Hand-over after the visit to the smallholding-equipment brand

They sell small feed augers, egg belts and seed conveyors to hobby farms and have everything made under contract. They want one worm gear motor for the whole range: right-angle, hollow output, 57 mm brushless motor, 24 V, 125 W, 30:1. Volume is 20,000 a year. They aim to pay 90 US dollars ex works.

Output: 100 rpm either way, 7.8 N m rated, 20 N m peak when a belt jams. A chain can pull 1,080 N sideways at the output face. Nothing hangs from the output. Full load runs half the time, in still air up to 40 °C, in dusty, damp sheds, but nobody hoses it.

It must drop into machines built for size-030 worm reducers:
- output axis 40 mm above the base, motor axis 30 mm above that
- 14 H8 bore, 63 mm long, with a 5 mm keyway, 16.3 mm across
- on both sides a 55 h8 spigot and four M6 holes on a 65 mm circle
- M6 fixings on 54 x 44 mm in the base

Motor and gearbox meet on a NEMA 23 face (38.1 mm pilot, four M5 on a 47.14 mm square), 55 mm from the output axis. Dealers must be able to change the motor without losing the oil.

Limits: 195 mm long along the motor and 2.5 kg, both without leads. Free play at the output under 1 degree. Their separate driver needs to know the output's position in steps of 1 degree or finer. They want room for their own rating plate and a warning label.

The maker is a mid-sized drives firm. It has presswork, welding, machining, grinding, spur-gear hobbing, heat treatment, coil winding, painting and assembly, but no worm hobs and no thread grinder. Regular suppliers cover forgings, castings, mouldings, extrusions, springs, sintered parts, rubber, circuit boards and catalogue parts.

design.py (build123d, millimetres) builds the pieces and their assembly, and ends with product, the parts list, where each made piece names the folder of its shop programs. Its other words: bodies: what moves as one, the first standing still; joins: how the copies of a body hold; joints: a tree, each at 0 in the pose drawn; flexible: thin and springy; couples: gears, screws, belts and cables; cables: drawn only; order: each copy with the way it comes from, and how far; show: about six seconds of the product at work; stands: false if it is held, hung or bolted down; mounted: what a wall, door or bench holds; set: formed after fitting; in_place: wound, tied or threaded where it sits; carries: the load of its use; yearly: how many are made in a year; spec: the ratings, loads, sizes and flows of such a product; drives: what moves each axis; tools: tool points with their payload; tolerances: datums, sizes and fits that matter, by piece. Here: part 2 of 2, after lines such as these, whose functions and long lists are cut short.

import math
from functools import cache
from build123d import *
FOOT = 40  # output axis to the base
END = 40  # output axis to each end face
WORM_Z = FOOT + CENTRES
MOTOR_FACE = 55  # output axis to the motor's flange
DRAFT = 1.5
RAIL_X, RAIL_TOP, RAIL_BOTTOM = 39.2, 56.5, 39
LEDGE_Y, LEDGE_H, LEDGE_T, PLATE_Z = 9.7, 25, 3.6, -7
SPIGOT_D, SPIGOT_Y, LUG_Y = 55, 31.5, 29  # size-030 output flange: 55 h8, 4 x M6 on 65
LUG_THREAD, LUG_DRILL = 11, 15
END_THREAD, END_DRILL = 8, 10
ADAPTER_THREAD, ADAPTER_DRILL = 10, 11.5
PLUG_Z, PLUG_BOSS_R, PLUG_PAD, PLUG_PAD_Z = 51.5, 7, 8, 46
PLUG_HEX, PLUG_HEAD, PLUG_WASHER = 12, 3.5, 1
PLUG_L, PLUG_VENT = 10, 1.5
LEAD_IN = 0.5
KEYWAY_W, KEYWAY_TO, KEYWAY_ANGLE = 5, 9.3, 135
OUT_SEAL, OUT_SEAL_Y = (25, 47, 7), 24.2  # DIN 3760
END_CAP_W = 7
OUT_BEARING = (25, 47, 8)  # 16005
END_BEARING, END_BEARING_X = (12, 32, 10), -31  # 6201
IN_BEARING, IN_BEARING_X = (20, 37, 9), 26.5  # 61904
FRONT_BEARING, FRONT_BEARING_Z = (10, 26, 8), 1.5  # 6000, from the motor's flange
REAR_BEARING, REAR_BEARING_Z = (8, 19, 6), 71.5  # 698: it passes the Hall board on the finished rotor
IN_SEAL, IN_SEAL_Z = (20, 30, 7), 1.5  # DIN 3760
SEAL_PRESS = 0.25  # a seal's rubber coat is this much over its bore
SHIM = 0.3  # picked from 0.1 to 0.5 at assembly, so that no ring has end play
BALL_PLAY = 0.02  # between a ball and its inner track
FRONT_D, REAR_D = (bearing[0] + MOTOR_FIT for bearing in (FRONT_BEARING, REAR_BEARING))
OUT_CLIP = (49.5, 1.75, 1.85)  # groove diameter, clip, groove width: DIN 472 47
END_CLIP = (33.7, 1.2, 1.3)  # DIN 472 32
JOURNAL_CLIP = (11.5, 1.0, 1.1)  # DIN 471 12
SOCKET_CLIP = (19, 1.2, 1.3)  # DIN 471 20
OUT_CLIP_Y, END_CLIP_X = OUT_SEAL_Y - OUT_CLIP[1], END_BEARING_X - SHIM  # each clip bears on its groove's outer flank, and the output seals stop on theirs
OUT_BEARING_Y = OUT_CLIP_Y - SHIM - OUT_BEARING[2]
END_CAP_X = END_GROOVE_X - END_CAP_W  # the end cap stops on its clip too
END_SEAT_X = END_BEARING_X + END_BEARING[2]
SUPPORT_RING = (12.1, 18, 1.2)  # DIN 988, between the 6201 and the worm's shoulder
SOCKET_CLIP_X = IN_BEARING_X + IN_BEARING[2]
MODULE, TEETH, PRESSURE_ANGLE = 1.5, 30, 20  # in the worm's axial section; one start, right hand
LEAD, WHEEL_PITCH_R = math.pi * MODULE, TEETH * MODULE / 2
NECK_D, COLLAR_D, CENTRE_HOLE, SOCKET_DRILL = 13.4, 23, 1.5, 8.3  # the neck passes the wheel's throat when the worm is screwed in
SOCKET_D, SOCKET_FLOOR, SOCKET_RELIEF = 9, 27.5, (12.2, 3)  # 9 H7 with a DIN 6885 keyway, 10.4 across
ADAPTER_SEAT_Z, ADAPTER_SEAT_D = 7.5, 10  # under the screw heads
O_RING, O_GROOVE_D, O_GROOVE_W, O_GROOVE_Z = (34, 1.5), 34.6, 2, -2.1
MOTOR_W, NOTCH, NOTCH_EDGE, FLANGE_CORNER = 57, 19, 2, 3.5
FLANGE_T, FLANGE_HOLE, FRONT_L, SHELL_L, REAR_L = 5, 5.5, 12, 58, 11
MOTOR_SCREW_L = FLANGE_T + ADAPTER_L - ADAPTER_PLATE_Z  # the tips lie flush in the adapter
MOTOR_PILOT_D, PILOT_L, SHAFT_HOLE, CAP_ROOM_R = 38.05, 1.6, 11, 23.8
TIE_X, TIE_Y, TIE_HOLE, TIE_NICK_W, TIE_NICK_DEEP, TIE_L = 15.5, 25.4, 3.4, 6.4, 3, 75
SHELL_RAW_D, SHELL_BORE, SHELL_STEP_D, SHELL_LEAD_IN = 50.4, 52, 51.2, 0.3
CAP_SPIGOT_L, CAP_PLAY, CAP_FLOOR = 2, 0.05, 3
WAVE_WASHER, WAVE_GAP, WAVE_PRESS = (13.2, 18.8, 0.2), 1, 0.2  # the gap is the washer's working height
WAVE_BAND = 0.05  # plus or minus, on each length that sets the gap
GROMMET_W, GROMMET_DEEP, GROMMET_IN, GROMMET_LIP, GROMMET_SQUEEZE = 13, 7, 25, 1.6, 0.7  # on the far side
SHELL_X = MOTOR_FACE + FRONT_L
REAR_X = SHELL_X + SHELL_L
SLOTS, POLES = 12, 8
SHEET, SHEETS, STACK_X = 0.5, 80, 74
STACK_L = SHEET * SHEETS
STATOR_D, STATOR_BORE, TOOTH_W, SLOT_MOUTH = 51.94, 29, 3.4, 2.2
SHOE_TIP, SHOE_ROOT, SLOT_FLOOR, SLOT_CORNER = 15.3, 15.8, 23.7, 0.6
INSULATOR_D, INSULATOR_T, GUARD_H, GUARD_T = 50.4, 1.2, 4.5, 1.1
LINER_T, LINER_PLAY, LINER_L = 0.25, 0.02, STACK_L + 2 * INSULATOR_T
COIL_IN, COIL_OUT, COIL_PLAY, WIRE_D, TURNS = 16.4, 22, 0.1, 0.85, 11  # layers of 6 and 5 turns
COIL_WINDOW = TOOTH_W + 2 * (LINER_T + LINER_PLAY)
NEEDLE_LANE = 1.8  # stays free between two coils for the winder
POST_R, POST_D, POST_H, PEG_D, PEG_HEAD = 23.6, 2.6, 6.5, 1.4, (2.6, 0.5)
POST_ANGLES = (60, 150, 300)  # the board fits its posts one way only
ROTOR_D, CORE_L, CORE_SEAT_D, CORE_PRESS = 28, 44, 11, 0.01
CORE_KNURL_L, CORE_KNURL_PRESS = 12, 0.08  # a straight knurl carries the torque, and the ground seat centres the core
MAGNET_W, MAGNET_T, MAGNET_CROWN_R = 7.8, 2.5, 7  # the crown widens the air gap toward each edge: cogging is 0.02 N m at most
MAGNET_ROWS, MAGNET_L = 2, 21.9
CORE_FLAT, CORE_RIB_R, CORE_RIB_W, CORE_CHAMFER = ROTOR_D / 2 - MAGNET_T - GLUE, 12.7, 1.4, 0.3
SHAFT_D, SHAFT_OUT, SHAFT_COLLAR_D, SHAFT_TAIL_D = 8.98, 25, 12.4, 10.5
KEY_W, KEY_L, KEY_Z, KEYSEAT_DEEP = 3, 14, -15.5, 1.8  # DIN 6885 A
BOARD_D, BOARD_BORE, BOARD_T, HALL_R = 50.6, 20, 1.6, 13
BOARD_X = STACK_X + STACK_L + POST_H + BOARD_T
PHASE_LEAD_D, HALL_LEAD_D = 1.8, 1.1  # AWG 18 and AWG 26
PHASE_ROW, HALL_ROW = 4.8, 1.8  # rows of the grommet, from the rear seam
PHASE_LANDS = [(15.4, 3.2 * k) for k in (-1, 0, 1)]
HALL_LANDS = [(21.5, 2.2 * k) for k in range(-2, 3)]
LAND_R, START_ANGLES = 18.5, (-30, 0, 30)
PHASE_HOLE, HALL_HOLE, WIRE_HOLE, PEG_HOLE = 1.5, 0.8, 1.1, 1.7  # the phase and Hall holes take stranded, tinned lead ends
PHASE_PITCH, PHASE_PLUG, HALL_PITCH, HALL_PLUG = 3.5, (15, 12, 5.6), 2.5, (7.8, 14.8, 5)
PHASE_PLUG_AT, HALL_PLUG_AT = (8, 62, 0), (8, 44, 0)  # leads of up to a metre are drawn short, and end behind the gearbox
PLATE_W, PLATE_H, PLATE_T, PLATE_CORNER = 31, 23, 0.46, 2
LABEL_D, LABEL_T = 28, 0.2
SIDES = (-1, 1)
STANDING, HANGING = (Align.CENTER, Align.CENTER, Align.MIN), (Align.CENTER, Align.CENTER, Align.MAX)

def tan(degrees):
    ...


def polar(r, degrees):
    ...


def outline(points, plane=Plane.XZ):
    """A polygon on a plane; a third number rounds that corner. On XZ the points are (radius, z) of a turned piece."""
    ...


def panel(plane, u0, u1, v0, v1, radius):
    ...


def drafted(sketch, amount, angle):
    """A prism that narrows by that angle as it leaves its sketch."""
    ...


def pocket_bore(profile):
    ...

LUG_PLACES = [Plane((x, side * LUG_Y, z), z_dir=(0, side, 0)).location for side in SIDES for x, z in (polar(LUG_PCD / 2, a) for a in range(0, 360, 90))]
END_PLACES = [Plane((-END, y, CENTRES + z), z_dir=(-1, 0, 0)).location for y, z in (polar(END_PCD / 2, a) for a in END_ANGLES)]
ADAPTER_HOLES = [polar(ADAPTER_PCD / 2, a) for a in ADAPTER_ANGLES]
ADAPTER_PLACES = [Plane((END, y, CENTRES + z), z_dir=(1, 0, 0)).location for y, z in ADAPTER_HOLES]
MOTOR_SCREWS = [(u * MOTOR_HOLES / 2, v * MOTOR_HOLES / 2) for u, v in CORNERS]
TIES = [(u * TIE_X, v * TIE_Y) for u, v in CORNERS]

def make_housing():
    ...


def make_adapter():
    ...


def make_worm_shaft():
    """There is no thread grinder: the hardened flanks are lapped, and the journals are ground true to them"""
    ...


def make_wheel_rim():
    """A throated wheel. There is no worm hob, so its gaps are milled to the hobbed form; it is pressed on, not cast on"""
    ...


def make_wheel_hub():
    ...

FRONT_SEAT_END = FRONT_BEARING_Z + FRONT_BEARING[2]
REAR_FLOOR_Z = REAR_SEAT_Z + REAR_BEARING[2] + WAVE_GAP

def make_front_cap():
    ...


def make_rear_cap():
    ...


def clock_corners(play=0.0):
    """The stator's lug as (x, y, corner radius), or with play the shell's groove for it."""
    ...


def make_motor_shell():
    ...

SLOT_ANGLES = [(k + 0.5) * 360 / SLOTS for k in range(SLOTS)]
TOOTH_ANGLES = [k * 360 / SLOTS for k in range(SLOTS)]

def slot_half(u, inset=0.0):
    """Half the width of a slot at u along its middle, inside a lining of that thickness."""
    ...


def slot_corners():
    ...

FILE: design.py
def slotted_ring(outside, bore):
    with BuildSketch() as ring:
        Circle(outside / 2)
        Circle(bore / 2, mode=Mode.SUBTRACT)
        with PolarLocations(0, SLOTS, SLOT_ANGLES[0]):
            add(outline(slot_corners(), Plane.XY), mode=Mode.SUBTRACT)
    return ring.sketch


def make_stator_lamination():
    with BuildPart() as lamination:
        extrude(slotted_ring(STATOR_D, STATOR_BORE), amount=SHEET)
        extrude(outline(clock_corners(), Plane.XY), amount=SHEET)
    return lamination.part


def liner_corners():
    """The outside of a liner, from one lip round the slot's floor to the other."""
    root, floor = SHOE_ROOT + LINER_PLAY, SLOT_FLOOR - LINER_PLAY
    half = [(SHOE_TIP + 2 * LINER_PLAY, SLOT_MOUTH / 2), (root, slot_half(root, LINER_PLAY)), (floor, slot_half(floor, LINER_PLAY))]
    return half + [(u, -v) for u, v in half[::-1]]


def make_slot_liner():
    """Folded polyester film; it stands out of the stack at both ends and locates the insulators."""
    with BuildPart() as liner:
        with BuildSketch():
            with BuildLine():
                FilletPolyline(liner_corners(), radius=SLOT_CORNER)
                offset(amount=LINER_T, side=Side.RIGHT)
            make_face()
        extrude(amount=LINER_L)
    return liner.part


@cache
def insulator():
    """A plate on the end of the stack, with two guards for each coil; the jumpers run behind the outer ones."""
    with BuildPart() as guards:
        for t in (COIL_IN - COIL_PLAY - GUARD_T, COIL_OUT + COIL_PLAY):
            add(drafted(panel(Plane.XY.offset(INSULATOR_T), t, t + GUARD_T, 0.1 - TOOTH_W / 2, TOOTH_W / 2 - 0.1, 0.3), GUARD_H - INSULATOR_T, 1))
    with BuildPart() as former:
        extrude(slotted_ring(INSULATOR_D, STATOR_BORE + 0.6), amount=INSULATOR_T)
        with PolarLocations(0, SLOTS):
            add(guards.part)
    return former.part


def make_front_insulator():
    with BuildPart() as former:
        add(insulator())
    return former.part


@cache
def rear_insulator_blank(staked=False):
    """With the stator's lug, and three posts for the board; their pegs are melted over it."""
    head_d, head_h = PEG_HEAD
    top = POST_H + BOARD_T
    peg = [(PEG_D / 2, top), (head_d / 2, top), (head_d / 2, top + head_h), (0, top + head_h)]
    if not staked:
        tip = top + head_h * (head_d / PEG_D) ** 2
        peg = [(PEG_D / 2, tip), (0, tip)]
    with BuildPart() as post:
        revolve(outline([(0, INSULATOR_T), (POST_D / 2 + 0.1, INSULATOR_T), (POST_D / 2, POST_H), (PEG_D / 2, POST_H), *peg]), Axis.Z)
    with BuildPart() as former:
        add(insulator())
        extrude(outline(clock_corners(), Plane.XY), amount=INSULATOR_T)
        with Locations(*[polar(POST_R, a) for a in POST_ANGLES]):
            add(post.part)
    return former.part


def make_rear_insulator():
    with BuildPart() as former:
        add(rear_insulator_blank(staked=True))
    return former.part


COIL_BUILD = COIL_OUT * tan(180 / SLOTS) - NEEDLE_LANE / 2 / math.cos(math.pi / SLOTS) - COIL_WINDOW / 2


def make_coil():
    """The turns round one tooth, which points along x, as one solid"""
    w, h = COIL_WINDOW / 2, LINER_L / 2
    with BuildPart() as coil:
        add(drafted(panel(Plane.YZ.offset(COIL_OUT), -w - COIL_BUILD, w + COIL_BUILD, -h - COIL_BUILD, h + COIL_BUILD, COIL_BUILD), COIL_IN - COIL_OUT, 180 / SLOTS))
        Box(3 * COIL_OUT, 2 * w, 2 * h, mode=Mode.SUBTRACT)
    return coil.part


START_LANDS = [polar(LAND_R, a) for a in START_ANGLES]
STAR_LANDS = [polar(LAND_R, a + 270) for a in START_ANGLES]


def make_hall_board():
    """Its parts face the rotor, so its y runs against the motor's."""
    holes = [(PHASE_LANDS, PHASE_HOLE), (HALL_LANDS, HALL_HOLE), (START_LANDS + STAR_LANDS, WIRE_HOLE), ([polar(POST_R, a) for a in POST_ANGLES], PEG_HOLE)]
    with BuildPart() as board:
        with BuildSketch():
            Circle(BOARD_D / 2)
            Circle(BOARD_BORE / 2, mode=Mode.SUBTRACT)
            for places, d in holes:
                with Locations(*[(x, -y) for x, y in places]):
                    Circle(d / 2, mode=Mode.SUBTRACT)
        extrude(amount=BOARD_T)
    return board.part


# ---- Rotor
CORE_Z = STACK_X - MOTOR_FACE
SHAFT_END = REAR_BEARING_Z + REAR_BEARING[2]
SHAFT_FRONT = [(SHAFT_D / 2 - LEAD_IN, -SHAFT_OUT), (SHAFT_D / 2, LEAD_IN - SHAFT_OUT), (SHAFT_D / 2, -PILOT_L - 1), (FRONT_D / 2, -PILOT_L), (FRONT_D / 2, FRONT_SEAT_END),
               (SHAFT_COLLAR_D / 2, FRONT_SEAT_END)]
SEAT_D, KNURL_D, KNURL_END = CORE_SEAT_D + CORE_PRESS, CORE_SEAT_D + CORE_KNURL_PRESS, CORE_Z + CORE_KNURL_L
SHAFT_REAR = [(SHAFT_COLLAR_D / 2, CORE_Z), (KNURL_D / 2, CORE_Z), (KNURL_D / 2, KNURL_END), (SEAT_D / 2, KNURL_END + 1), (SEAT_D / 2, CORE_Z + CORE_L), (SHAFT_TAIL_D / 2, CORE_Z + CORE_L + 1),
              (SHAFT_TAIL_D / 2, REAR_BEARING_Z), (REAR_D / 2, REAR_BEARING_Z), (REAR_D / 2, SHAFT_END - LEAD_IN), (REAR_D / 2 - LEAD_IN, SHAFT_END)]
KEYSEAT_X = SOCKET_D / 2 - KEYSEAT_DEEP


def make_motor_shaft():
    with BuildPart() as shaft:
        revolve(outline([(0, -SHAFT_OUT), *SHAFT_FRONT, *SHAFT_REAR, (CENTRE_HOLE, SHAFT_END), (0, SHAFT_END - CENTRE_HOLE)]), Axis.Z)
        with BuildSketch(Plane.YZ.offset(KEYSEAT_X)):
            with Locations((0, KEY_Z)):
                SlotOverall(KEY_L, KEY_W, rotation=90)
        extrude(amount=KEY_W, mode=Mode.SUBTRACT)
    return shaft.part


def rotor_section():
    """A flat for each pole, with a rib between each two."""
    with BuildSketch() as section:
        RegularPolygon(CORE_FLAT, POLES, major_radius=False, rotation=180 / POLES)
        with PolarLocations(CORE_RIB_R, POLES, 180 / POLES):
            Rectangle(MAGNET_T, CORE_RIB_W, align=(Align.MAX, Align.CENTER))
    return section.sketch


def make_rotor_core():
    r, c = CORE_SEAT_D / 2, CORE_CHAMFER
    with BuildPart() as core:
        extrude(rotor_section(), amount=CORE_L)
        add(pocket_bore([(r + c, 0), (r, c), (r, CORE_L - c), (r + c, CORE_L)]), mode=Mode.SUBTRACT)
    return core.part


def make_magnet():
    with BuildPart() as magnet:
        with BuildSketch():
            with Locations((ROTOR_D / 2 - MAGNET_CROWN_R, 0)):
                Circle(MAGNET_CROWN_R)
            with Locations((ROTOR_D / 2, 0)):
                Rectangle(2 * MAGNET_T, MAGNET_W, mode=Mode.INTERSECT)
        extrude(amount=MAGNET_L / 2, both=True)
    return magnet.part


# ---- Plate and label
def make_rating_plate():
    with BuildPart() as plate:
        with BuildSketch():
            RectangleRounded(PLATE_W, PLATE_H, PLATE_CORNER)
        extrude(amount=PLATE_T)
    return plate.part


def make_warning_label():
    with BuildPart() as label:
        Cylinder(LABEL_D / 2, LABEL_T, align=STANDING)
    return label.part


# ---- Bought parts
def make_ring(bore, outside, width):
    with BuildPart() as ring:
        Cylinder(outside / 2, width, align=STANDING)
        Hole(bore / 2)
    return ring.part


def ball_track(bearing):
    """Radii of the inner ring's land, of the balls' circle, and of a ball."""
    bore, outside, _ = bearing
    return (bore + 0.32 * (outside - bore)) / 2, (bore + outside) / 4, 0.135 * (outside - bore)


def make_inner_ring(bearing):
    r, width, (land, track, ball) = bearing[0] / 2, bearing[2], ball_track(bearing)
    with BuildPart() as inner:
        revolve(outline([(r, 0.3), (r + 0.3, 0), (land, 0), (land, width), (r + 0.3, width), (r, width - 0.3)]), Axis.Z)
        with Locations((0, 0, width / 2)):
            Torus(track, ball + BALL_PLAY, mode=Mode.SUBTRACT)
    return inner.part


def make_outer_ring(bearing):
    """With its balls, cage and shields as one ring"""
    r, width, (land, track, ball) = bearing[1] / 2, bearing[2], ball_track(bearing)
    with BuildPart() as outer:
        revolve(outline([(land + 0.2, 0), (r - 0.3, 0), (r, 0.3), (r, width - 0.3), (r - 0.3, width), (land + 0.2, width)]), Axis.Z)
        with Locations((0, 0, width / 2)):
            Torus(track, ball)
    return outer.part


def make_circlip(clip, band, inside):
    """DIN 472 if it lies inside a bore, else DIN 471: an open ring with two eyes."""
    groove_d, thick, _ = clip
    way = -1 if inside else 1
    eye_r = groove_d / 2 + way * band * (0.85 if inside else 0.7)
    with BuildPart() as ring:
        with BuildSketch():
            Circle(groove_d / 2 + (0 if inside else band))
            Circle(groove_d / 2 - (band if inside else 0), mode=Mode.SUBTRACT)
            eyes = [polar(eye_r, 90 + side * math.degrees(1.1 * band / eye_r)) for side in SIDES]
            with Locations(*eyes):
                Circle(0.6 * band)
                Circle(0.27 * band, mode=Mode.SUBTRACT)
            with Locations((0, groove_d / 2)):
                Rectangle(0.8 * band, 4 * band, mode=Mode.SUBTRACT)
        extrude(amount=thick)
    return ring.part


def make_wave_washer():
    """Three waves, 1.6 high when free; drawn just higher than its gap, where it presses on the bearing"""
    bore, outside, thick = WAVE_WASHER
    r, swing = (bore + outside) / 4, (WAVE_GAP + WAVE_PRESS - thick) / 2
    with BuildPart() as washer:
        with BuildLine() as waves:
            Spline([(*polar(r, a), thick / 2 + swing * (1 - math.cos(math.radians(3 * a)))) for a in range(0, 360, 15)], periodic=True)
        sweep(panel(Plane.XZ, bore / 2, outside / 2, 0, thick, 0), path=waves.line, binormal=Pos(0, 0, 1) * waves.wire())
    return washer.part


def make_shaft_seal(seal, pads=0):
    """Its lip faces the oil, at z = 0; rubber, steel insert and garter spring are one solid"""
    bore, outside, w = seal[0] / 2, (seal[1] + SEAL_PRESS) / 2, seal[2]
    face = [(outside - 0.5, w), (outside - 3.5, w), (outside - 3.5, w - 0.15), (bore + 3.7, w - 0.15), (bore + 3.7, w)] if pads else [(outside - 0.5, w)]
    with BuildPart() as ring:
        revolve(outline([(outside - 1.4, 0), (outside - 0.4, 0), (outside, 0.8), (outside, w - 0.5), *face, (bore + 1.8, w), (bore + 1.4, w - 0.9), (bore, w - 0.5), (bore, w - 1.1), (bore + 0.8, w - 2),
                         (bore - 0.25, 1.8), (bore + 0.7, 0.7), (bore + 2.2, 0.7), (bore + 2.2, w - 2), (outside - 1.4, w - 2)]), Axis.Z)
        for r in (bore + 4.2, bore + 5.5, bore + 6.8) if pads else ():
            with Locations((0, 0, w)), PolarLocations(r, pads, 3):
                Box(1, 1.6, 1.6, mode=Mode.SUBTRACT)
    return ring.part


def make_end_cap():
    """A steel cup in a rubber coat of 0.7, which the bore squeezes by 18%; both are one solid"""
    r, w = (END_BEARING[1] + SEAL_PRESS) / 2, END_CAP_W
    with BuildPart() as cap:
        revolve(outline([(0, 0), (r - 0.5, 0), (r, 0.5), (r, w - 0.8), (r - 0.4, w), (r - 1.6, w), (r - 1.6, 1.8), (0, 1.8)]), Axis.Z)
    return cap.part


def make_o_ring():
    with BuildPart() as ring:
        Torus((O_GROOVE_D + O_RING[1]) / 2, O_RING[1] / 2)
    return ring.part


def make_screw(d, length, head_d, head_h, key, socket):
    """A socket screw; its head bears on z = 0."""
    edge = min(0.1 * d, 0.2 * head_h)
    with BuildPart() as screw:
        revolve(outline([(0, -length), (0.38 * d, -length), (d / 2, 0.12 * d - length), (d / 2, 0), (head_d / 2, 0), (head_d / 2, head_h - edge), (head_d / 2 - edge, head_h), (0, head_h)]), Axis.Z)
        with BuildSketch(Plane.XY.offset(head_h)):
            RegularPolygon(key / 2, 6, major_radius=False)
        extrude(amount=-socket, mode=Mode.SUBTRACT)
    return screw.part


def make_tie_screw():
    with BuildPart() as screw:
        revolve(outline([(0, -TIE_L), (1.15, -TIE_L), (1.5, 0.36 - TIE_L), (1.5, 0), (2.8, 0), (2.8, 2.4, 1.3), (0, 2.4)]), Axis.Z)
        with Locations((0, 0, 2.4)):
            Box(3, 0.7, 2.8, mode=Mode.SUBTRACT)
            Box(0.7, 3, 2.8, mode=Mode.SUBTRACT)
    return screw.part


def make_oil_plug():
    """It breathes through the floor of its socket; the valve inside isn't drawn"""
    with BuildPart() as plug:
        with BuildSketch():
            RegularPolygon(PLUG_HEX / 2, 6, major_radius=False)
        extrude(amount=PLUG_HEAD)
        revolve(outline([(0, 0), (PLUG_HEX, 0), (PLUG_HEX / 2 + 1.4, PLUG_HEAD - 0.9), (PLUG_HEX / 2 - 0.2, PLUG_HEAD), (0, PLUG_HEAD)]), Axis.Z, mode=Mode.INTERSECT)
        revolve(outline([(0, 0), (4, 0), (4, LEAD_IN - PLUG_L), (4 - LEAD_IN, -PLUG_L), (0, -PLUG_L)]), Axis.Z)
        with BuildSketch(Plane.XY.offset(PLUG_HEAD)):
            RegularPolygon(2, 6, major_radius=False)
        extrude(amount=-3, mode=Mode.SUBTRACT)
        Hole(PLUG_VENT / 2)
    return plug.part


def make_key():
    with BuildPart() as key:
        with BuildSketch(Plane.YZ.offset(KEYSEAT_X)):
            SlotOverall(KEY_L, KEY_W, rotation=90)
        extrude(amount=KEY_W)
    return key.part


def make_grommet():
    """It has a lip on each side of the rear cap's wall; the notch and the shell squeeze it, so that it grips the leads."""
    half = lambda z: GROMMET_W / 2 + GROMMET_SQUEEZE - (z + CAP_SPIGOT_L + 1) * tan(2 * DRAFT)
    lip, inside, top = GROMMET_W / 2 + GROMMET_LIP, CAP_ROOM_R - 2, GROMMET_DEEP + GROMMET_SQUEEZE
    with BuildPart() as grommet:
        revolve(outline([(inside, 0), (CAP_ROOM_R - 0.2, 0), (CAP_ROOM_R - 0.55, GROMMET_DEEP - 0.5), (inside, GROMMET_DEEP - 0.5)]), Axis.Z)
        extrude(panel(Plane.YZ, -lip, lip, 0, GROMMET_DEEP, 0), amount=MOTOR_W, mode=Mode.INTERSECT)
        extrude(outline([(-half(0), 0), (half(0), 0), (half(top), top, 1.5), (-half(top), top, 1.5)], Plane.YZ.offset(inside)), amount=MOTOR_W / 2 - inside)
        extrude(panel(Plane.YZ.offset(MOTOR_W / 2), -lip, lip, 0, GROMMET_DEEP + GROMMET_LIP, 1), amount=1.5)
        extrude(panel(Plane.YZ, 1.3 - GROMMET_W / 2, GROMMET_W / 2 - 1.3, 0, top, 0), amount=GROMMET_IN, mode=Mode.SUBTRACT)
        with BuildSketch(Plane.YZ.offset(GROMMET_IN)):
            for lands, row, d in ((PHASE_LANDS, PHASE_ROW, PHASE_LEAD_D), (HALL_LANDS, HALL_ROW, HALL_LEAD_D)):
                with Locations(*[(y, row) for _, y in lands]):
                    Circle(d / 2)
        extrude(amount=MOTOR_W, mode=Mode.SUBTRACT)
    return grommet.part


def make_lead_plug(poles, pitch, size):
    """A keyed plug that lies flat; its leads enter at x = 0, and its contacts face -x. Shell and contacts are one solid"""
    length, width, height = size
    with BuildPart() as plug:
        with Locations((-length / 2, 0, 0)):
            Box(length, width, height, align=STANDING)
        with Locations((-length * 0.6, pitch, height)):
            Box(length * 0.8, 1, 0.7, align=STANDING)
        with BuildSketch(Plane.YZ.offset(-length)):
            with Locations((0, height / 2)), GridLocations(pitch, 1, poles, 1):
                Circle(0.28 * pitch)
        extrude(amount=length / 2, mode=Mode.SUBTRACT)
    return plug.part


# ---- Places
def on_worm(x, way=1, turn=0):
    """On the worm's axis at x, with the piece's z along +x or -x, and its x along +y."""
    return Plane((x, 0, WORM_Z), x_dir=(0, 1, 0), z_dir=(way, 0, 0)).location * Rot(0, 0, turn)


def on_output(y, side=-1, turn=0):
    """On the output's axis, y from the middle on that side, with the piece's z outward."""
    return Plane((0, side * y, FOOT), x_dir=(1, 0, 0), z_dir=(0, side, 0)).location * Rot(0, 0, turn)


if __name__ == "__main__":
    lamination, liner, coil, magnet = make_stator_lamination(), make_slot_liner(), make_coil(), make_magnet()
    out_inner, out_outer, out_seal = make_inner_ring(OUT_BEARING), make_outer_ring(OUT_BEARING), make_shaft_seal(OUT_SEAL, pads=8)
    out_clip, shim = make_circlip(OUT_CLIP, 4.2, True), make_ring(37, 46.9, SHIM)
    adapter_screw, motor_screw, tie_screw = make_screw(5, 16, 8.5, 5, 4, 2.75), make_screw(5, MOTOR_SCREW_L, 8, 1.5, 3, 2.2), make_tie_screw()
    assembly = Compound(children=[
        Location((0, 0, FOOT)) * make_housing(),  # Housing-1
        on_worm(END) * make_adapter(),  # Adapter-1
        on_worm(0) * make_worm_shaft(),  # Worm shaft-1
        on_output(0, turn=KEYWAY_ANGLE) * make_wheel_hub(),  # Wheel hub-1
        on_output(0, turn=90 + 180 / TEETH) * make_wheel_rim(),  # Wheel rim-1
        *[on_output(OUT_BEARING_Y, side) * out_inner for side in SIDES],  # Output bearing inner ring
        *[on_output(OUT_BEARING_Y, side) * out_outer for side in SIDES],  # Output bearing outer ring
        *[on_output(OUT_CLIP_Y - SHIM, side) * shim for side in SIDES],  # Shim
        *[on_output(OUT_CLIP_Y, side) * out_clip for side in SIDES],  # Output circlip
        *[on_output(OUT_SEAL_Y, side) * out_seal for side in SIDES],  # Output seal
        on_worm(END_BEARING_X) * make_inner_ring(END_BEARING),  # Thrust bearing inner ring-1
        on_worm(END_BEARING_X) * make_outer_ring(END_BEARING),  # Thrust bearing outer ring-1
        on_worm(END_SEAT_X) * make_ring(*SUPPORT_RING),  # Support ring-1
        on_worm(END_CLIP_X) * make_ring(22, 31.9, SHIM),  # Thrust shim-1
        on_worm(END_CLIP_X) * make_ring(12.1, 18, SHIM),  # Journal shim-1
        on_worm(END_CLIP_X, -1) * make_circlip(END_CLIP, 3.2, True),  # Thrust circlip-1
        on_worm(END_CLIP_X, -1) * make_circlip(JOURNAL_CLIP, 1.9, False),  # Journal circlip-1
        on_worm(IN_BEARING_X) * make_inner_ring(IN_BEARING),  # Input bearing inner ring-1
        on_worm(IN_BEARING_X) * make_outer_ring(IN_BEARING),  # Input bearing outer ring-1
        on_worm(SOCKET_CLIP_X) * make_circlip(SOCKET_CLIP, 2.6, False),  # Input circlip-1
        on_worm(END + IN_SEAL_Z) * make_shaft_seal(IN_SEAL),  # Input seal-1
        on_worm(END + O_GROOVE_Z) * make_o_ring(),  # O-ring-1
        on_worm(END_CAP_X) * make_end_cap(),  # End cap-1
        on_worm(END_CAP_X, -1) * make_warning_label(),  # Warning label-1
        Plane((-RAIL_X, 0, FOOT + PLATE_Z), x_dir=(0, -1, 0), z_dir=(-1, 0, 0)).location * make_rating_plate(),  # Rating plate-1
        Location((0, 0, FOOT + PLUG_Z)) * make_ring(8.2, 12, PLUG_WASHER),  # Plug washer-1
        Location((0, 0, FOOT + PLUG_Z + PLUG_WASHER), (0, 0, 15)) * make_oil_plug(),  # Oil plug-1
        *[on_worm(END + ADAPTER_SEAT_Z) * Pos(*at) * adapter_screw for at in ADAPTER_HOLES],  # Adapter screw
        on_worm(MOTOR_FACE) * make_front_cap(),  # Front cap-1
        on_worm(SHELL_X) * make_motor_shell(),  # Motor shell-1
        on_worm(REAR_X) * make_rear_cap(),  # Rear cap-1
        *[on_worm(MOTOR_FACE + TIE_NICK_DEEP, -1) * Pos(*at) * tie_screw for at in TIES],  # Tie screw
        *[on_worm(MOTOR_FACE + FLANGE_T) * Pos(*at) * motor_screw for at in MOTOR_SCREWS],  # Motor screw
        *[on_worm(STACK_X + k * SHEET) * lamination for k in range(SHEETS)],  # Stator lamination
        *[on_worm(STACK_X - INSULATOR_T, turn=angle) * liner for angle in SLOT_ANGLES],  # Slot liner
        on_worm(STACK_X, -1) * make_front_insulator(),  # Front insulator-1
        on_worm(STACK_X + STACK_L) * make_rear_insulator(),  # Rear insulator-1
        *[on_worm(STACK_X + STACK_L / 2, turn=angle) * coil for angle in TOOTH_ANGLES],  # Coil
        on_worm(BOARD_X, -1) * make_hall_board(),  # Hall board-1
        on_worm(MOTOR_FACE) * make_motor_shaft(),  # Motor shaft-1
        on_worm(MOTOR_FACE + KEY_Z) * make_key(),  # Key-1
        on_worm(STACK_X) * make_rotor_core(),  # Rotor core-1
        *[on_worm(STACK_X + (row + 0.5) * CORE_L / MAGNET_ROWS, turn=k * 360 / POLES) * magnet for row in range(MAGNET_ROWS) for k in range(POLES)],  # Magnet
        on_worm(MOTOR_FACE + FRONT_BEARING_Z) * make_inner_ring(FRONT_BEARING),  # Front bearing inner ring-1
        on_worm(MOTOR_FACE + FRONT_BEARING_Z) * make_outer_ring(FRONT_BEARING),  # Front bearing outer ring-1
        on_worm(MOTOR_FACE + REAR_BEARING_Z) * make_inner_ring(REAR_BEARING),  # Rear bearing inner ring-1
        on_worm(MOTOR_FACE + REAR_BEARING_Z) * make_outer_ring(REAR_BEARING),  # Rear bearing outer ring-1
        on_worm(MOTOR_FACE + SHAFT_END + WAVE_GAP, -1) * make_wave_washer(),  # Wave washer-1
        on_worm(REAR_X) * make_grommet(),  # Grommet-1
        Location(PHASE_PLUG_AT) * make_lead_plug(3, PHASE_PITCH, PHASE_PLUG),  # Phase plug-1
        Location(HALL_PLUG_AT) * make_lead_plug(5, HALL_PITCH, HALL_PLUG),  # Hall plug-1
    ])


# ---- The product
def copies(name, count):
    return [f"{name}-{k + 1}" for k in range(count)]


def put(names, way, travel, **more):
    return {"put": [names] if isinstance(names, str) else names, "from": way, "travel": travel, **more}


def rings(bearing, k=1):
    return [f"{bearing} bearing inner ring-{k}", f"{bearing} bearing outer ring-{k}"]


def bearing_pair(name, bought, grams):
    return {f"{name} bearing {ring} ring": {"bought": bought, "finish": "steel", "material": "bearing steel 100Cr6", "grams": round(grams * share)} for ring, share in (("inner", 0.3), ("outer", 0.7))}


def thread(male, d, pitch, start, end):
    return {"male": male, "d": d, "pitch": pitch, "from": list(start), "to": list(end)}


def tapped(places, d, pitch, depth):
    return [thread(False, d, pitch, place.position, (place * Pos(0, 0, -depth)).position) for place in places]


def wire(d, colour, *points):
    return {"d": d, "finish": colour, "through": [["frame", [round(v, 2) for v in at], [round(v, 3) for v in way]] for at, way in points]}


def in_motor(x, r, angle):
    y, z = polar(r, angle)
    return x, y, WORM_Z + z


def lead(land, row, d, colour, plug, pole, height, lane):
    """From its land on the board, out through the grommet, along the back of the motor and down to its plug."""
    (y, z), x, bend = land, REAR_X + row, 3.3 * d
    out = MOTOR_W / 2 + 2.5
    return wire(d, colour, ((BOARD_X, y, WORM_Z + z), PLUS_X), ((x - bend, y, WORM_Z + z), PLUS_X), ((x, y + bend, WORM_Z + z), PLUS_Y), ((x, out, WORM_Z + z), PLUS_Y),
                ((x - lane, out + lane, WORM_Z + z), MINUS_X), ((STACK_X + 12, out + lane, WORM_Z + z), MINUS_X),
                ((END + 6 - z, plug[1] + pole - 2, FOOT), (-0.5, 0.1, -0.86)), ((plug[0] + 4, plug[1] + pole, height / 2), MINUS_X), ((plug[0], plug[1] + pole, height / 2), MINUS_X))


def coil_link(angle, level):
    """From one coil, behind the guards of the next two, to the following coil of its phase, at the front end."""
    x = STACK_X - INSULATOR_T - level
    way = [(COIL_OUT, 8, -35), (LINK_R, 22, 0), (LINK_R, 45, 0), (LINK_R, 68, 0), (COIL_OUT, 82, 35)]  # radius, bearing, turn inward
    return wire(WIRE_D, "copper", *((in_motor(x, r, angle + a), (0, *polar(1, angle + a + 90 + turn))) for r, a, turn in way))


def coil_tail(angle):
    x = STACK_X + STACK_L + INSULATOR_T + COIL_BUILD - (COIL_OUT - LAND_R) * tan(180 / SLOTS)
    return wire(WIRE_D, "copper", (in_motor(x, LAND_R, angle), PLUS_X), (in_motor(BOARD_X - BOARD_T, LAND_R, angle), PLUS_X))


PLUS_X, MINUS_X, PLUS_Y, MINUS_Y, UP = [1, 0, 0], [-1, 0, 0], [0, 1, 0], [0, -1, 0], [0, 0, 1]
LINK_R, LINK_LEVELS = 23.9, (0.5, 1.45, 2.4)
HALL_LEADS, HALL_PINS = ("green", "red", "black", "white", "blue"), ("blue", "red", "black", "white", "green")  # along the board's lands, and along the plug
LAMINATIONS, MAGNETS, COILS, LINERS = copies("Stator lamination", SHEETS), copies("Magnet", MAGNET_ROWS * POLES), copies("Coil", SLOTS), copies("Slot liner", SLOTS)
SILVER, BLACK = "#c4c6cc paint", "#2b2b2c paint"
CLIP = {"finish": "blackened steel", "material": "spring steel", "flexible": True}
SEAL = {"finish": "#3a3a3c rubber", "material": "rubber NBR"}

product = {
    "name": "Worm gear motor, size 030, 30:1, with a 57 mm brushless motor",
    "yearly": 20000,
    "pieces": {
        "Housing": {"folder": "housing", "material": "aluminium A380", "finish": SILVER,
                    "threads": tapped(LUG_PLACES, 6, 1, LUG_THREAD) + tapped(END_PLACES, 5, 0.8, END_THREAD) + tapped(ADAPTER_PLACES, 5, 0.8, ADAPTER_THREAD) + tapped([Pos(0, 0, PLUG_Z)], 8, 1, 10)},
        "Adapter": {"folder": "adapter", "material": "aluminium A380", "finish": SILVER},
        "Worm shaft": {"folder": "worm_shaft", "material": "case-hardening steel 16MnCr5", "finish": "steel"},
        "Wheel hub": {"folder": "wheel_hub", "material": "ductile iron", "finish": "steel"},
        "Wheel rim": {"folder": "wheel_rim", "material": "phosphor bronze", "finish": "bronze"},  # centrifugally cast CuSn12Ni
        "Front cap": {"folder": "front_cap", "material": "aluminium A380", "finish": BLACK},
        "Motor shell": {"folder": "motor_shell", "material": "aluminium 6063-T6", "finish": BLACK},
        "Rear cap": {"folder": "rear_cap", "material": "aluminium A380", "finish": BLACK},
        "Stator lamination": {"folder": "stator_lamination", "material": "electrical steel M400-50A", "finish": "steel"},
        "Front insulator": {"folder": "front_insulator", "material": "PA6-GF30", "finish": "white plastic"},
        "Rear insulator": {"folder": "rear_insulator", "material": "PA6-GF30", "finish": "white plastic", "set": True},
        "Hall board": {"folder": "hall_board", "material": "FR4", "finish": "green plastic"},
        "Motor shaft": {"folder": "motor_shaft", "material": "steel C45", "finish": "steel"},
        "Rotor core": {"folder": "rotor_core", "material": "sintered steel", "finish": "steel"},
        "Rating plate": {"folder": "rating_plate", "material": "stainless steel 304", "finish": "stainless steel"},
        "Warning label": {"folder": "warning_label", "material": "PET", "finish": "#d4d4d8 plastic"},

        # The maker winds the coils in place from bought wire
        "Coil": {"bought": f"enamelled copper wire {WIRE_D}, class F, {TURNS} turns of the brushless motor's stator winding, 24 V 125 W", "finish": "copper", "material": "copper", "grams": 6},
        "Slot liner": {"bought": f"ready-folded slot insulation, polyester laminate DMD {LINER_T}, class F, {LINER_L:g} long", "finish": "white plastic", "material": "PET", "grams": 0.4},
        "Magnet": {"bought": f"NdFeB N38SH bread-loaf magnet for a brushless motor's rotor, {MAGNET_L} x {MAGNET_W} x {MAGNET_T}, R{MAGNET_CROWN_R}", "finish": "nickel", "material": "NdFeB", "grams": 2.7},
        **bearing_pair("Output", "ball bearing 16005, 25 x 47 x 8", 60),
        **bearing_pair("Thrust", "BEARING 6201", 37),
        **bearing_pair("Input", "ball bearing 61904, 20 x 37 x 9", 37),
        **bearing_pair("Front", "BEARING 6000", 19),  # the motor's two are shielded and greased; the others run open in the oil
        **bearing_pair("Rear", "BEARING 698", 7),
        "Output circlip": {"bought": "circlip DIN 472 47 x 1.75", **CLIP},
        "Thrust circlip": {"bought": "circlip DIN 472 32 x 1.2", **CLIP},
        "Journal circlip": {"bought": "circlip DIN 471 12 x 1", **CLIP},
        "Input circlip": {"bought": "circlip DIN 471 20 x 1.2", **CLIP},
        **{name: {"bought": f"shim ring DIN 988 {size} x {SHIM}", "finish": "steel", "material": "spring steel"} for name, size in (("Shim", "37 x 47"), ("Thrust shim", "22 x 32"), ("Journal shim", "12 x 18"))},
        "Support ring": {"bought": "hardened support ring DIN 988 S 12 x 18 x 1.2", "finish": "steel", "material": "spring steel"},
        "Wave washer": {"bought": "bearing preload wave washer 13.2 x 18.8 x 0.2, free height 1.6", "finish": "blackened steel", "material": "spring steel", "flexible": True, "grams": 0.3},
        "Output seal": {"bought": "radial shaft seal DIN 3760 AS 25 x 47 x 7 NBR", **SEAL, "grams": 13},
        "Input seal": {"bought": "radial shaft seal DIN 3760 AS 20 x 30 x 7 FKM", **SEAL, "material": "rubber FKM", "grams": 4},  # its lip runs at 3.1 m/s
        "End cap": {"bought": "rubber-coated sealing cap 32 x 7 NBR", **SEAL, "grams": 7},
        "O-ring": {"bought": "ORING 34x1.5", "finish": "black rubber", "material": "rubber NBR"},
        "Oil plug": {"bought": "vent plug M8 x 1 with a relief valve that opens at 0.15 bar, hexagon head with socket", "finish": "brass", "material": "brass C360", "threads": [thread(True, 8, 1, (0, 0, 0), (0, 0, -PLUG_L))]},
        "Plug washer": {"bought": "copper sealing washer DIN 7603 8 x 12 x 1", "finish": "copper", "material": "copper"},
        "Key": {"bought": "parallel key DIN 6885 A 3 x 3 x 14", "finish": "steel", "material": "steel C45"},
        "Adapter screw": {"bought": "ISO4762 M5x16"},
        "Motor screw": {"bought": f"ultra-low head socket screw M5 x {MOTOR_SCREW_L}, small head 8 x 1.5", "finish": "zinc steel", "material": "bolt steel 23MnB4", "threads": [thread(True, 5, 0.8, (0, 0, 0), (0, 0, -MOTOR_SCREW_L))]},
        "Tie screw": {"bought": f"motor tie screw M3 x {TIE_L}, pan head with cross recess", "finish": "zinc steel", "material": "bolt steel 23MnB4", "threads": [thread(True, 3, 0.5, (0, 0, 20 - TIE_L), (0, 0, -TIE_L))]},
        "Grommet": {"bought": "slide-in lead grommet for 8 wires", "finish": "black rubber", "material": "rubber NBR"},
        "Phase plug": {"bought": "keyed 3-pole plug MR30, 15 A, 30 A peak", "finish": "yellow plastic", "material": "PA6", "grams": 2},
        "Hall plug": {"bought": "keyed 5-pole plug JST XHP-5, 3 A", "finish": "white plastic", "material": "PA6", "grams": 1},
    },
    "bodies": {
        "frame": ["Housing-1"],
        "rotor": ["Worm shaft-1", "Motor shaft-1", "Key-1", "Rotor core-1", *MAGNETS, "Support ring-1", "Journal shim-1", "Journal circlip-1", "Input circlip-1", *(rings(name)[0] for name in ("Thrust", "Input", "Front", "Rear"))],
        "output": ["Wheel hub-1", "Wheel rim-1", *copies("Output bearing inner ring", 2)],
    },
    "joins": [
        ["Wheel rim-1", "Wheel hub-1", "press"],
        *([ring, "Wheel hub-1", "press"] for ring in copies("Output bearing inner ring", 2)),
        *([piece, "Housing-1", "press"] for piece in (*copies("Output seal", 2), "End cap-1")),
        *([rings(name)[0], shaft, "press"] for name, shaft in (("Thrust", "Worm shaft-1"), ("Input", "Worm shaft-1"), ("Front", "Motor shaft-1"), ("Rear", "Motor shaft-1"))),
        *([clip, "Housing-1", "snap"] for clip in (*copies("Output circlip", 2), "Thrust circlip-1")),
        *([clip, "Worm shaft-1", "snap"] for clip in ("Journal circlip-1", "Input circlip-1")),
        ["Input seal-1", "Adapter-1", "press"],
        ["Rating plate-1", "Housing-1", "glue"],
        ["Warning label-1", "End cap-1", "glue"],
        ["Rotor core-1", "Motor shaft-1", "press"],
        *([magnet, "Rotor core-1", "glue"] for magnet in MAGNETS),
        *([a, b, "glue"] for a, b in zip(LAMINATIONS, LAMINATIONS[1:])),  # bonding varnish
        *([LAMINATIONS[k], "Motor shell-1", "glue"] for k in (0, -1)),
        *([coil, insulator, "tie"] for coil in COILS for insulator in ("Front insulator-1", "Rear insulator-1")),  # wound on and varnished
        *([liner, LAMINATIONS[0], "glue"] for liner in LINERS),  # by the winding's varnish
        ["Rear insulator-1", "Hall board-1", "stake"],
    ],
    "joints": [
        {"name": "output", "type": "hinge", "on": "frame", "moves": "output", "at": [0, 0, FOOT], "axis": MINUS_Y},
        {"name": "rotor", "type": "hinge", "on": "frame", "moves": "rotor", "at": [0, 0, WORM_Z], "axis": PLUS_X},
    ],
    "couples": [{"follows": "rotor", "drive": "output", "ratio": TEETH, "between": ["Worm shaft-1", "Wheel rim-1"]}],
    # The warm motor gives 0.41 N m at 6.8 A; less 0.04 for the seals, through 30:1 at 70% (friction 0.035 in polyglycol oil), that is 7.8 N m at 100 rpm.
    # The driver limits the peak to 20 N m, where the flanks bear a mean of 400 MPa of the bronze's 520. The worm doesn't surely hold a hanging load.
    # Duty at full load is S3 50% in still air at 40 C, which keeps the oil at about 85 C.
    "drives": [{"joint": "output", "by": ["Coil-1", "Magnet-1"], "rated": 7.8, "peak": 20, "speed": 600, "brake": False}],
    "tools": [{"on": "Wheel hub-1", "at": [0, -SPIGOT_Y, FOOT], "payload_kg": 110}],
    "carries": [{"on": ["Wheel hub-1"], "newtons": 1080}],
    # Supply: both rails come from the separate driver, whose fused 24 V feed the machine's stop button cuts.
    #   24 V, 6.8 A rated, 17 A peak: driver's bridge > phase plug > U red, V yellow, W black (AWG 18) > Hall board > four coils a phase > star on the board.
    #   5 V, 30 mA: driver > Hall plug > red and black (AWG 26) > three Hall sensors; blue A, green B and white C go back to the driver's Hall inputs for U, V and W.
    #   There is no brake, fan or other sensor.
    "cables": [
        *(lead(land, PHASE_ROW, PHASE_LEAD_D, f"{colour} plastic", PHASE_PLUG_AT, (1 - k) * PHASE_PITCH, PHASE_PLUG[2], 11) for k, (land, colour) in enumerate(zip(PHASE_LANDS, ("red", "yellow", "black")))),
        *(lead(land, HALL_ROW, HALL_LEAD_D, f"{colour} plastic", HALL_PLUG_AT, (2 - HALL_PINS.index(colour)) * HALL_PITCH, HALL_PLUG[2], 7) for land, colour in zip(HALL_LANDS, HALL_LEADS)),
        *(coil_tail(angle + turn) for angle in START_ANGLES for turn in (0, 270)),
        *(coil_link(angle + turn, level) for angle, level in zip(START_ANGLES, LINK_LEVELS) for turn in (0, 90, 180)),
    ],
    # The twelve screws go in with medium thread locker. The finished unit is run in under load, then drained, flushed and filled afresh.
    "order": [
        {"put": ["Housing-1"]},
        put("Output circlip-2", PLUS_Y, 15),
        put("Shim-2", MINUS_Y, 60),
        {"group": "wheel", "steps": [{"put": ["Wheel hub-1"]}, put("Wheel rim-1", PLUS_Y, 45), put(rings("Output", 1), MINUS_Y, 25), put(rings("Output", 2), PLUS_Y, 25)]},
        put("@wheel", MINUS_Y, 70),  # its outer rings slide in as far as the far shim, which centres the throat on the worm
        put("Shim-1", MINUS_Y, 15),
        put("Output circlip-1", MINUS_Y, 15),
        {"group": "worm", "steps": [{"put": ["Worm shaft-1"]}, put(rings("Input"), PLUS_X, 30), put("Input circlip-1", PLUS_X, 20)]},
        put("@worm", PLUS_X, 80, lead=LEAD, at=[0, 0, WORM_Z]),  # it is screwed into mesh
        *(put(part, MINUS_X, 25) for part in ("Support ring-1", rings("Thrust"), "Journal shim-1", "Journal circlip-1", "Thrust shim-1", "Thrust circlip-1", "End cap-1")),
        put("Output seal-1", MINUS_Y, 15),
        put("Output seal-2", PLUS_Y, 15),
        {"group": "adapter", "steps": [{"put": ["Adapter-1"]}, put("Input seal-1", PLUS_X, 20), put("O-ring-1", MINUS_X, 10)]},
        put("@adapter", PLUS_X, 25),
        put(copies("Adapter screw", 4), PLUS_X, 30),
        put("Plug washer-1", UP, 15),  # after 35 ml of ISO VG 320 polyglycol oil, which isn't drawn
        put("Oil plug-1", UP, 20),
        {"group": "stator", "steps": [{"put": LAMINATIONS[:1]}, *(put(sheet, PLUS_X, 5) for sheet in LAMINATIONS[1:]), put(LINERS, PLUS_X, 50),
                                      put("Front insulator-1", MINUS_X, 10), put("Rear insulator-1", PLUS_X, 10),
                                      *({"put": [coil], "in_place": "wound"} for coil in COILS), put("Hall board-1", PLUS_X, 10)]},
        {"group": "rotor", "steps": [{"put": ["Motor shaft-1"]}, put("Rotor core-1", PLUS_X, 65), *(put(magnet, [0, *polar(1, k * 360 / POLES)], 10) for k, magnet in enumerate(MAGNETS)),
                                     put(rings("Front"), MINUS_X, 40), put(rings("Rear"), PLUS_X, 15), put("Front cap-1", MINUS_X, 45)]},
        {"group": "rear", "steps": [{"put": ["Rear cap-1"]}, put("Wave washer-1", MINUS_X, 15)]},
        # The rotor is held by its drive end and by a centre that reaches through the stator, so that its magnets can't pull it on to the teeth.
        {"group": "motor", "steps": [{"put": ["Motor shell-1"]}, put("@stator", MINUS_X, 60), put("@rotor", MINUS_X, 75),
                                     put("Grommet-1", PLUS_X, 15), put("@rear", PLUS_X, 20), put(copies("Tie screw", 4), MINUS_X, 85), put("Key-1", PLUS_Y, 10)]},
        put("@motor", PLUS_X, 35),
        put(copies("Motor screw", 4), PLUS_X, 90),
        put(["Rating plate-1", "Warning label-1"], MINUS_X, 10),
        put(["Phase plug-1", "Hall plug-1"], UP, 20),  # soldered and crimped to the leads, which are all that holds them
    ],
    "show": [{"move": {"output": 360}, "seconds": 3}, {"move": {"output": 180}, "seconds": 1.5}, {"move": {"output": 0}, "seconds": 1.5}],
    "stands": False,  # its centre of mass lies 3 mm beyond the end face, so it is bolted down
    "mounted": ["Housing-1"],
    # The faces that set the wave washer's gap, from the shell's front end, the shaft's front shoulder and the cap's seat.
    "tolerances": {name: {"features": [{"at": [0, r, z], "place": WAVE_BAND}]} for name, r, z in (
        ("Motor shell", (SHELL_BORE + MOTOR_W) / 4, SHELL_L), ("Motor shaft", (REAR_D + SHAFT_TAIL_D) / 4, REAR_BEARING_Z), ("Rear cap", REAR_BEARING[1] / 2 - 1, REAR_FLOOR_Z))},
    "spec": {"grams": 2100, "volts": 24, "watts": 125, "mates": [["Housing-1", "PCD 65"], ["Adapter-1", "NEMA 23"]], "loads": [{"joint": "output", "newton_metres": 20}]},
}
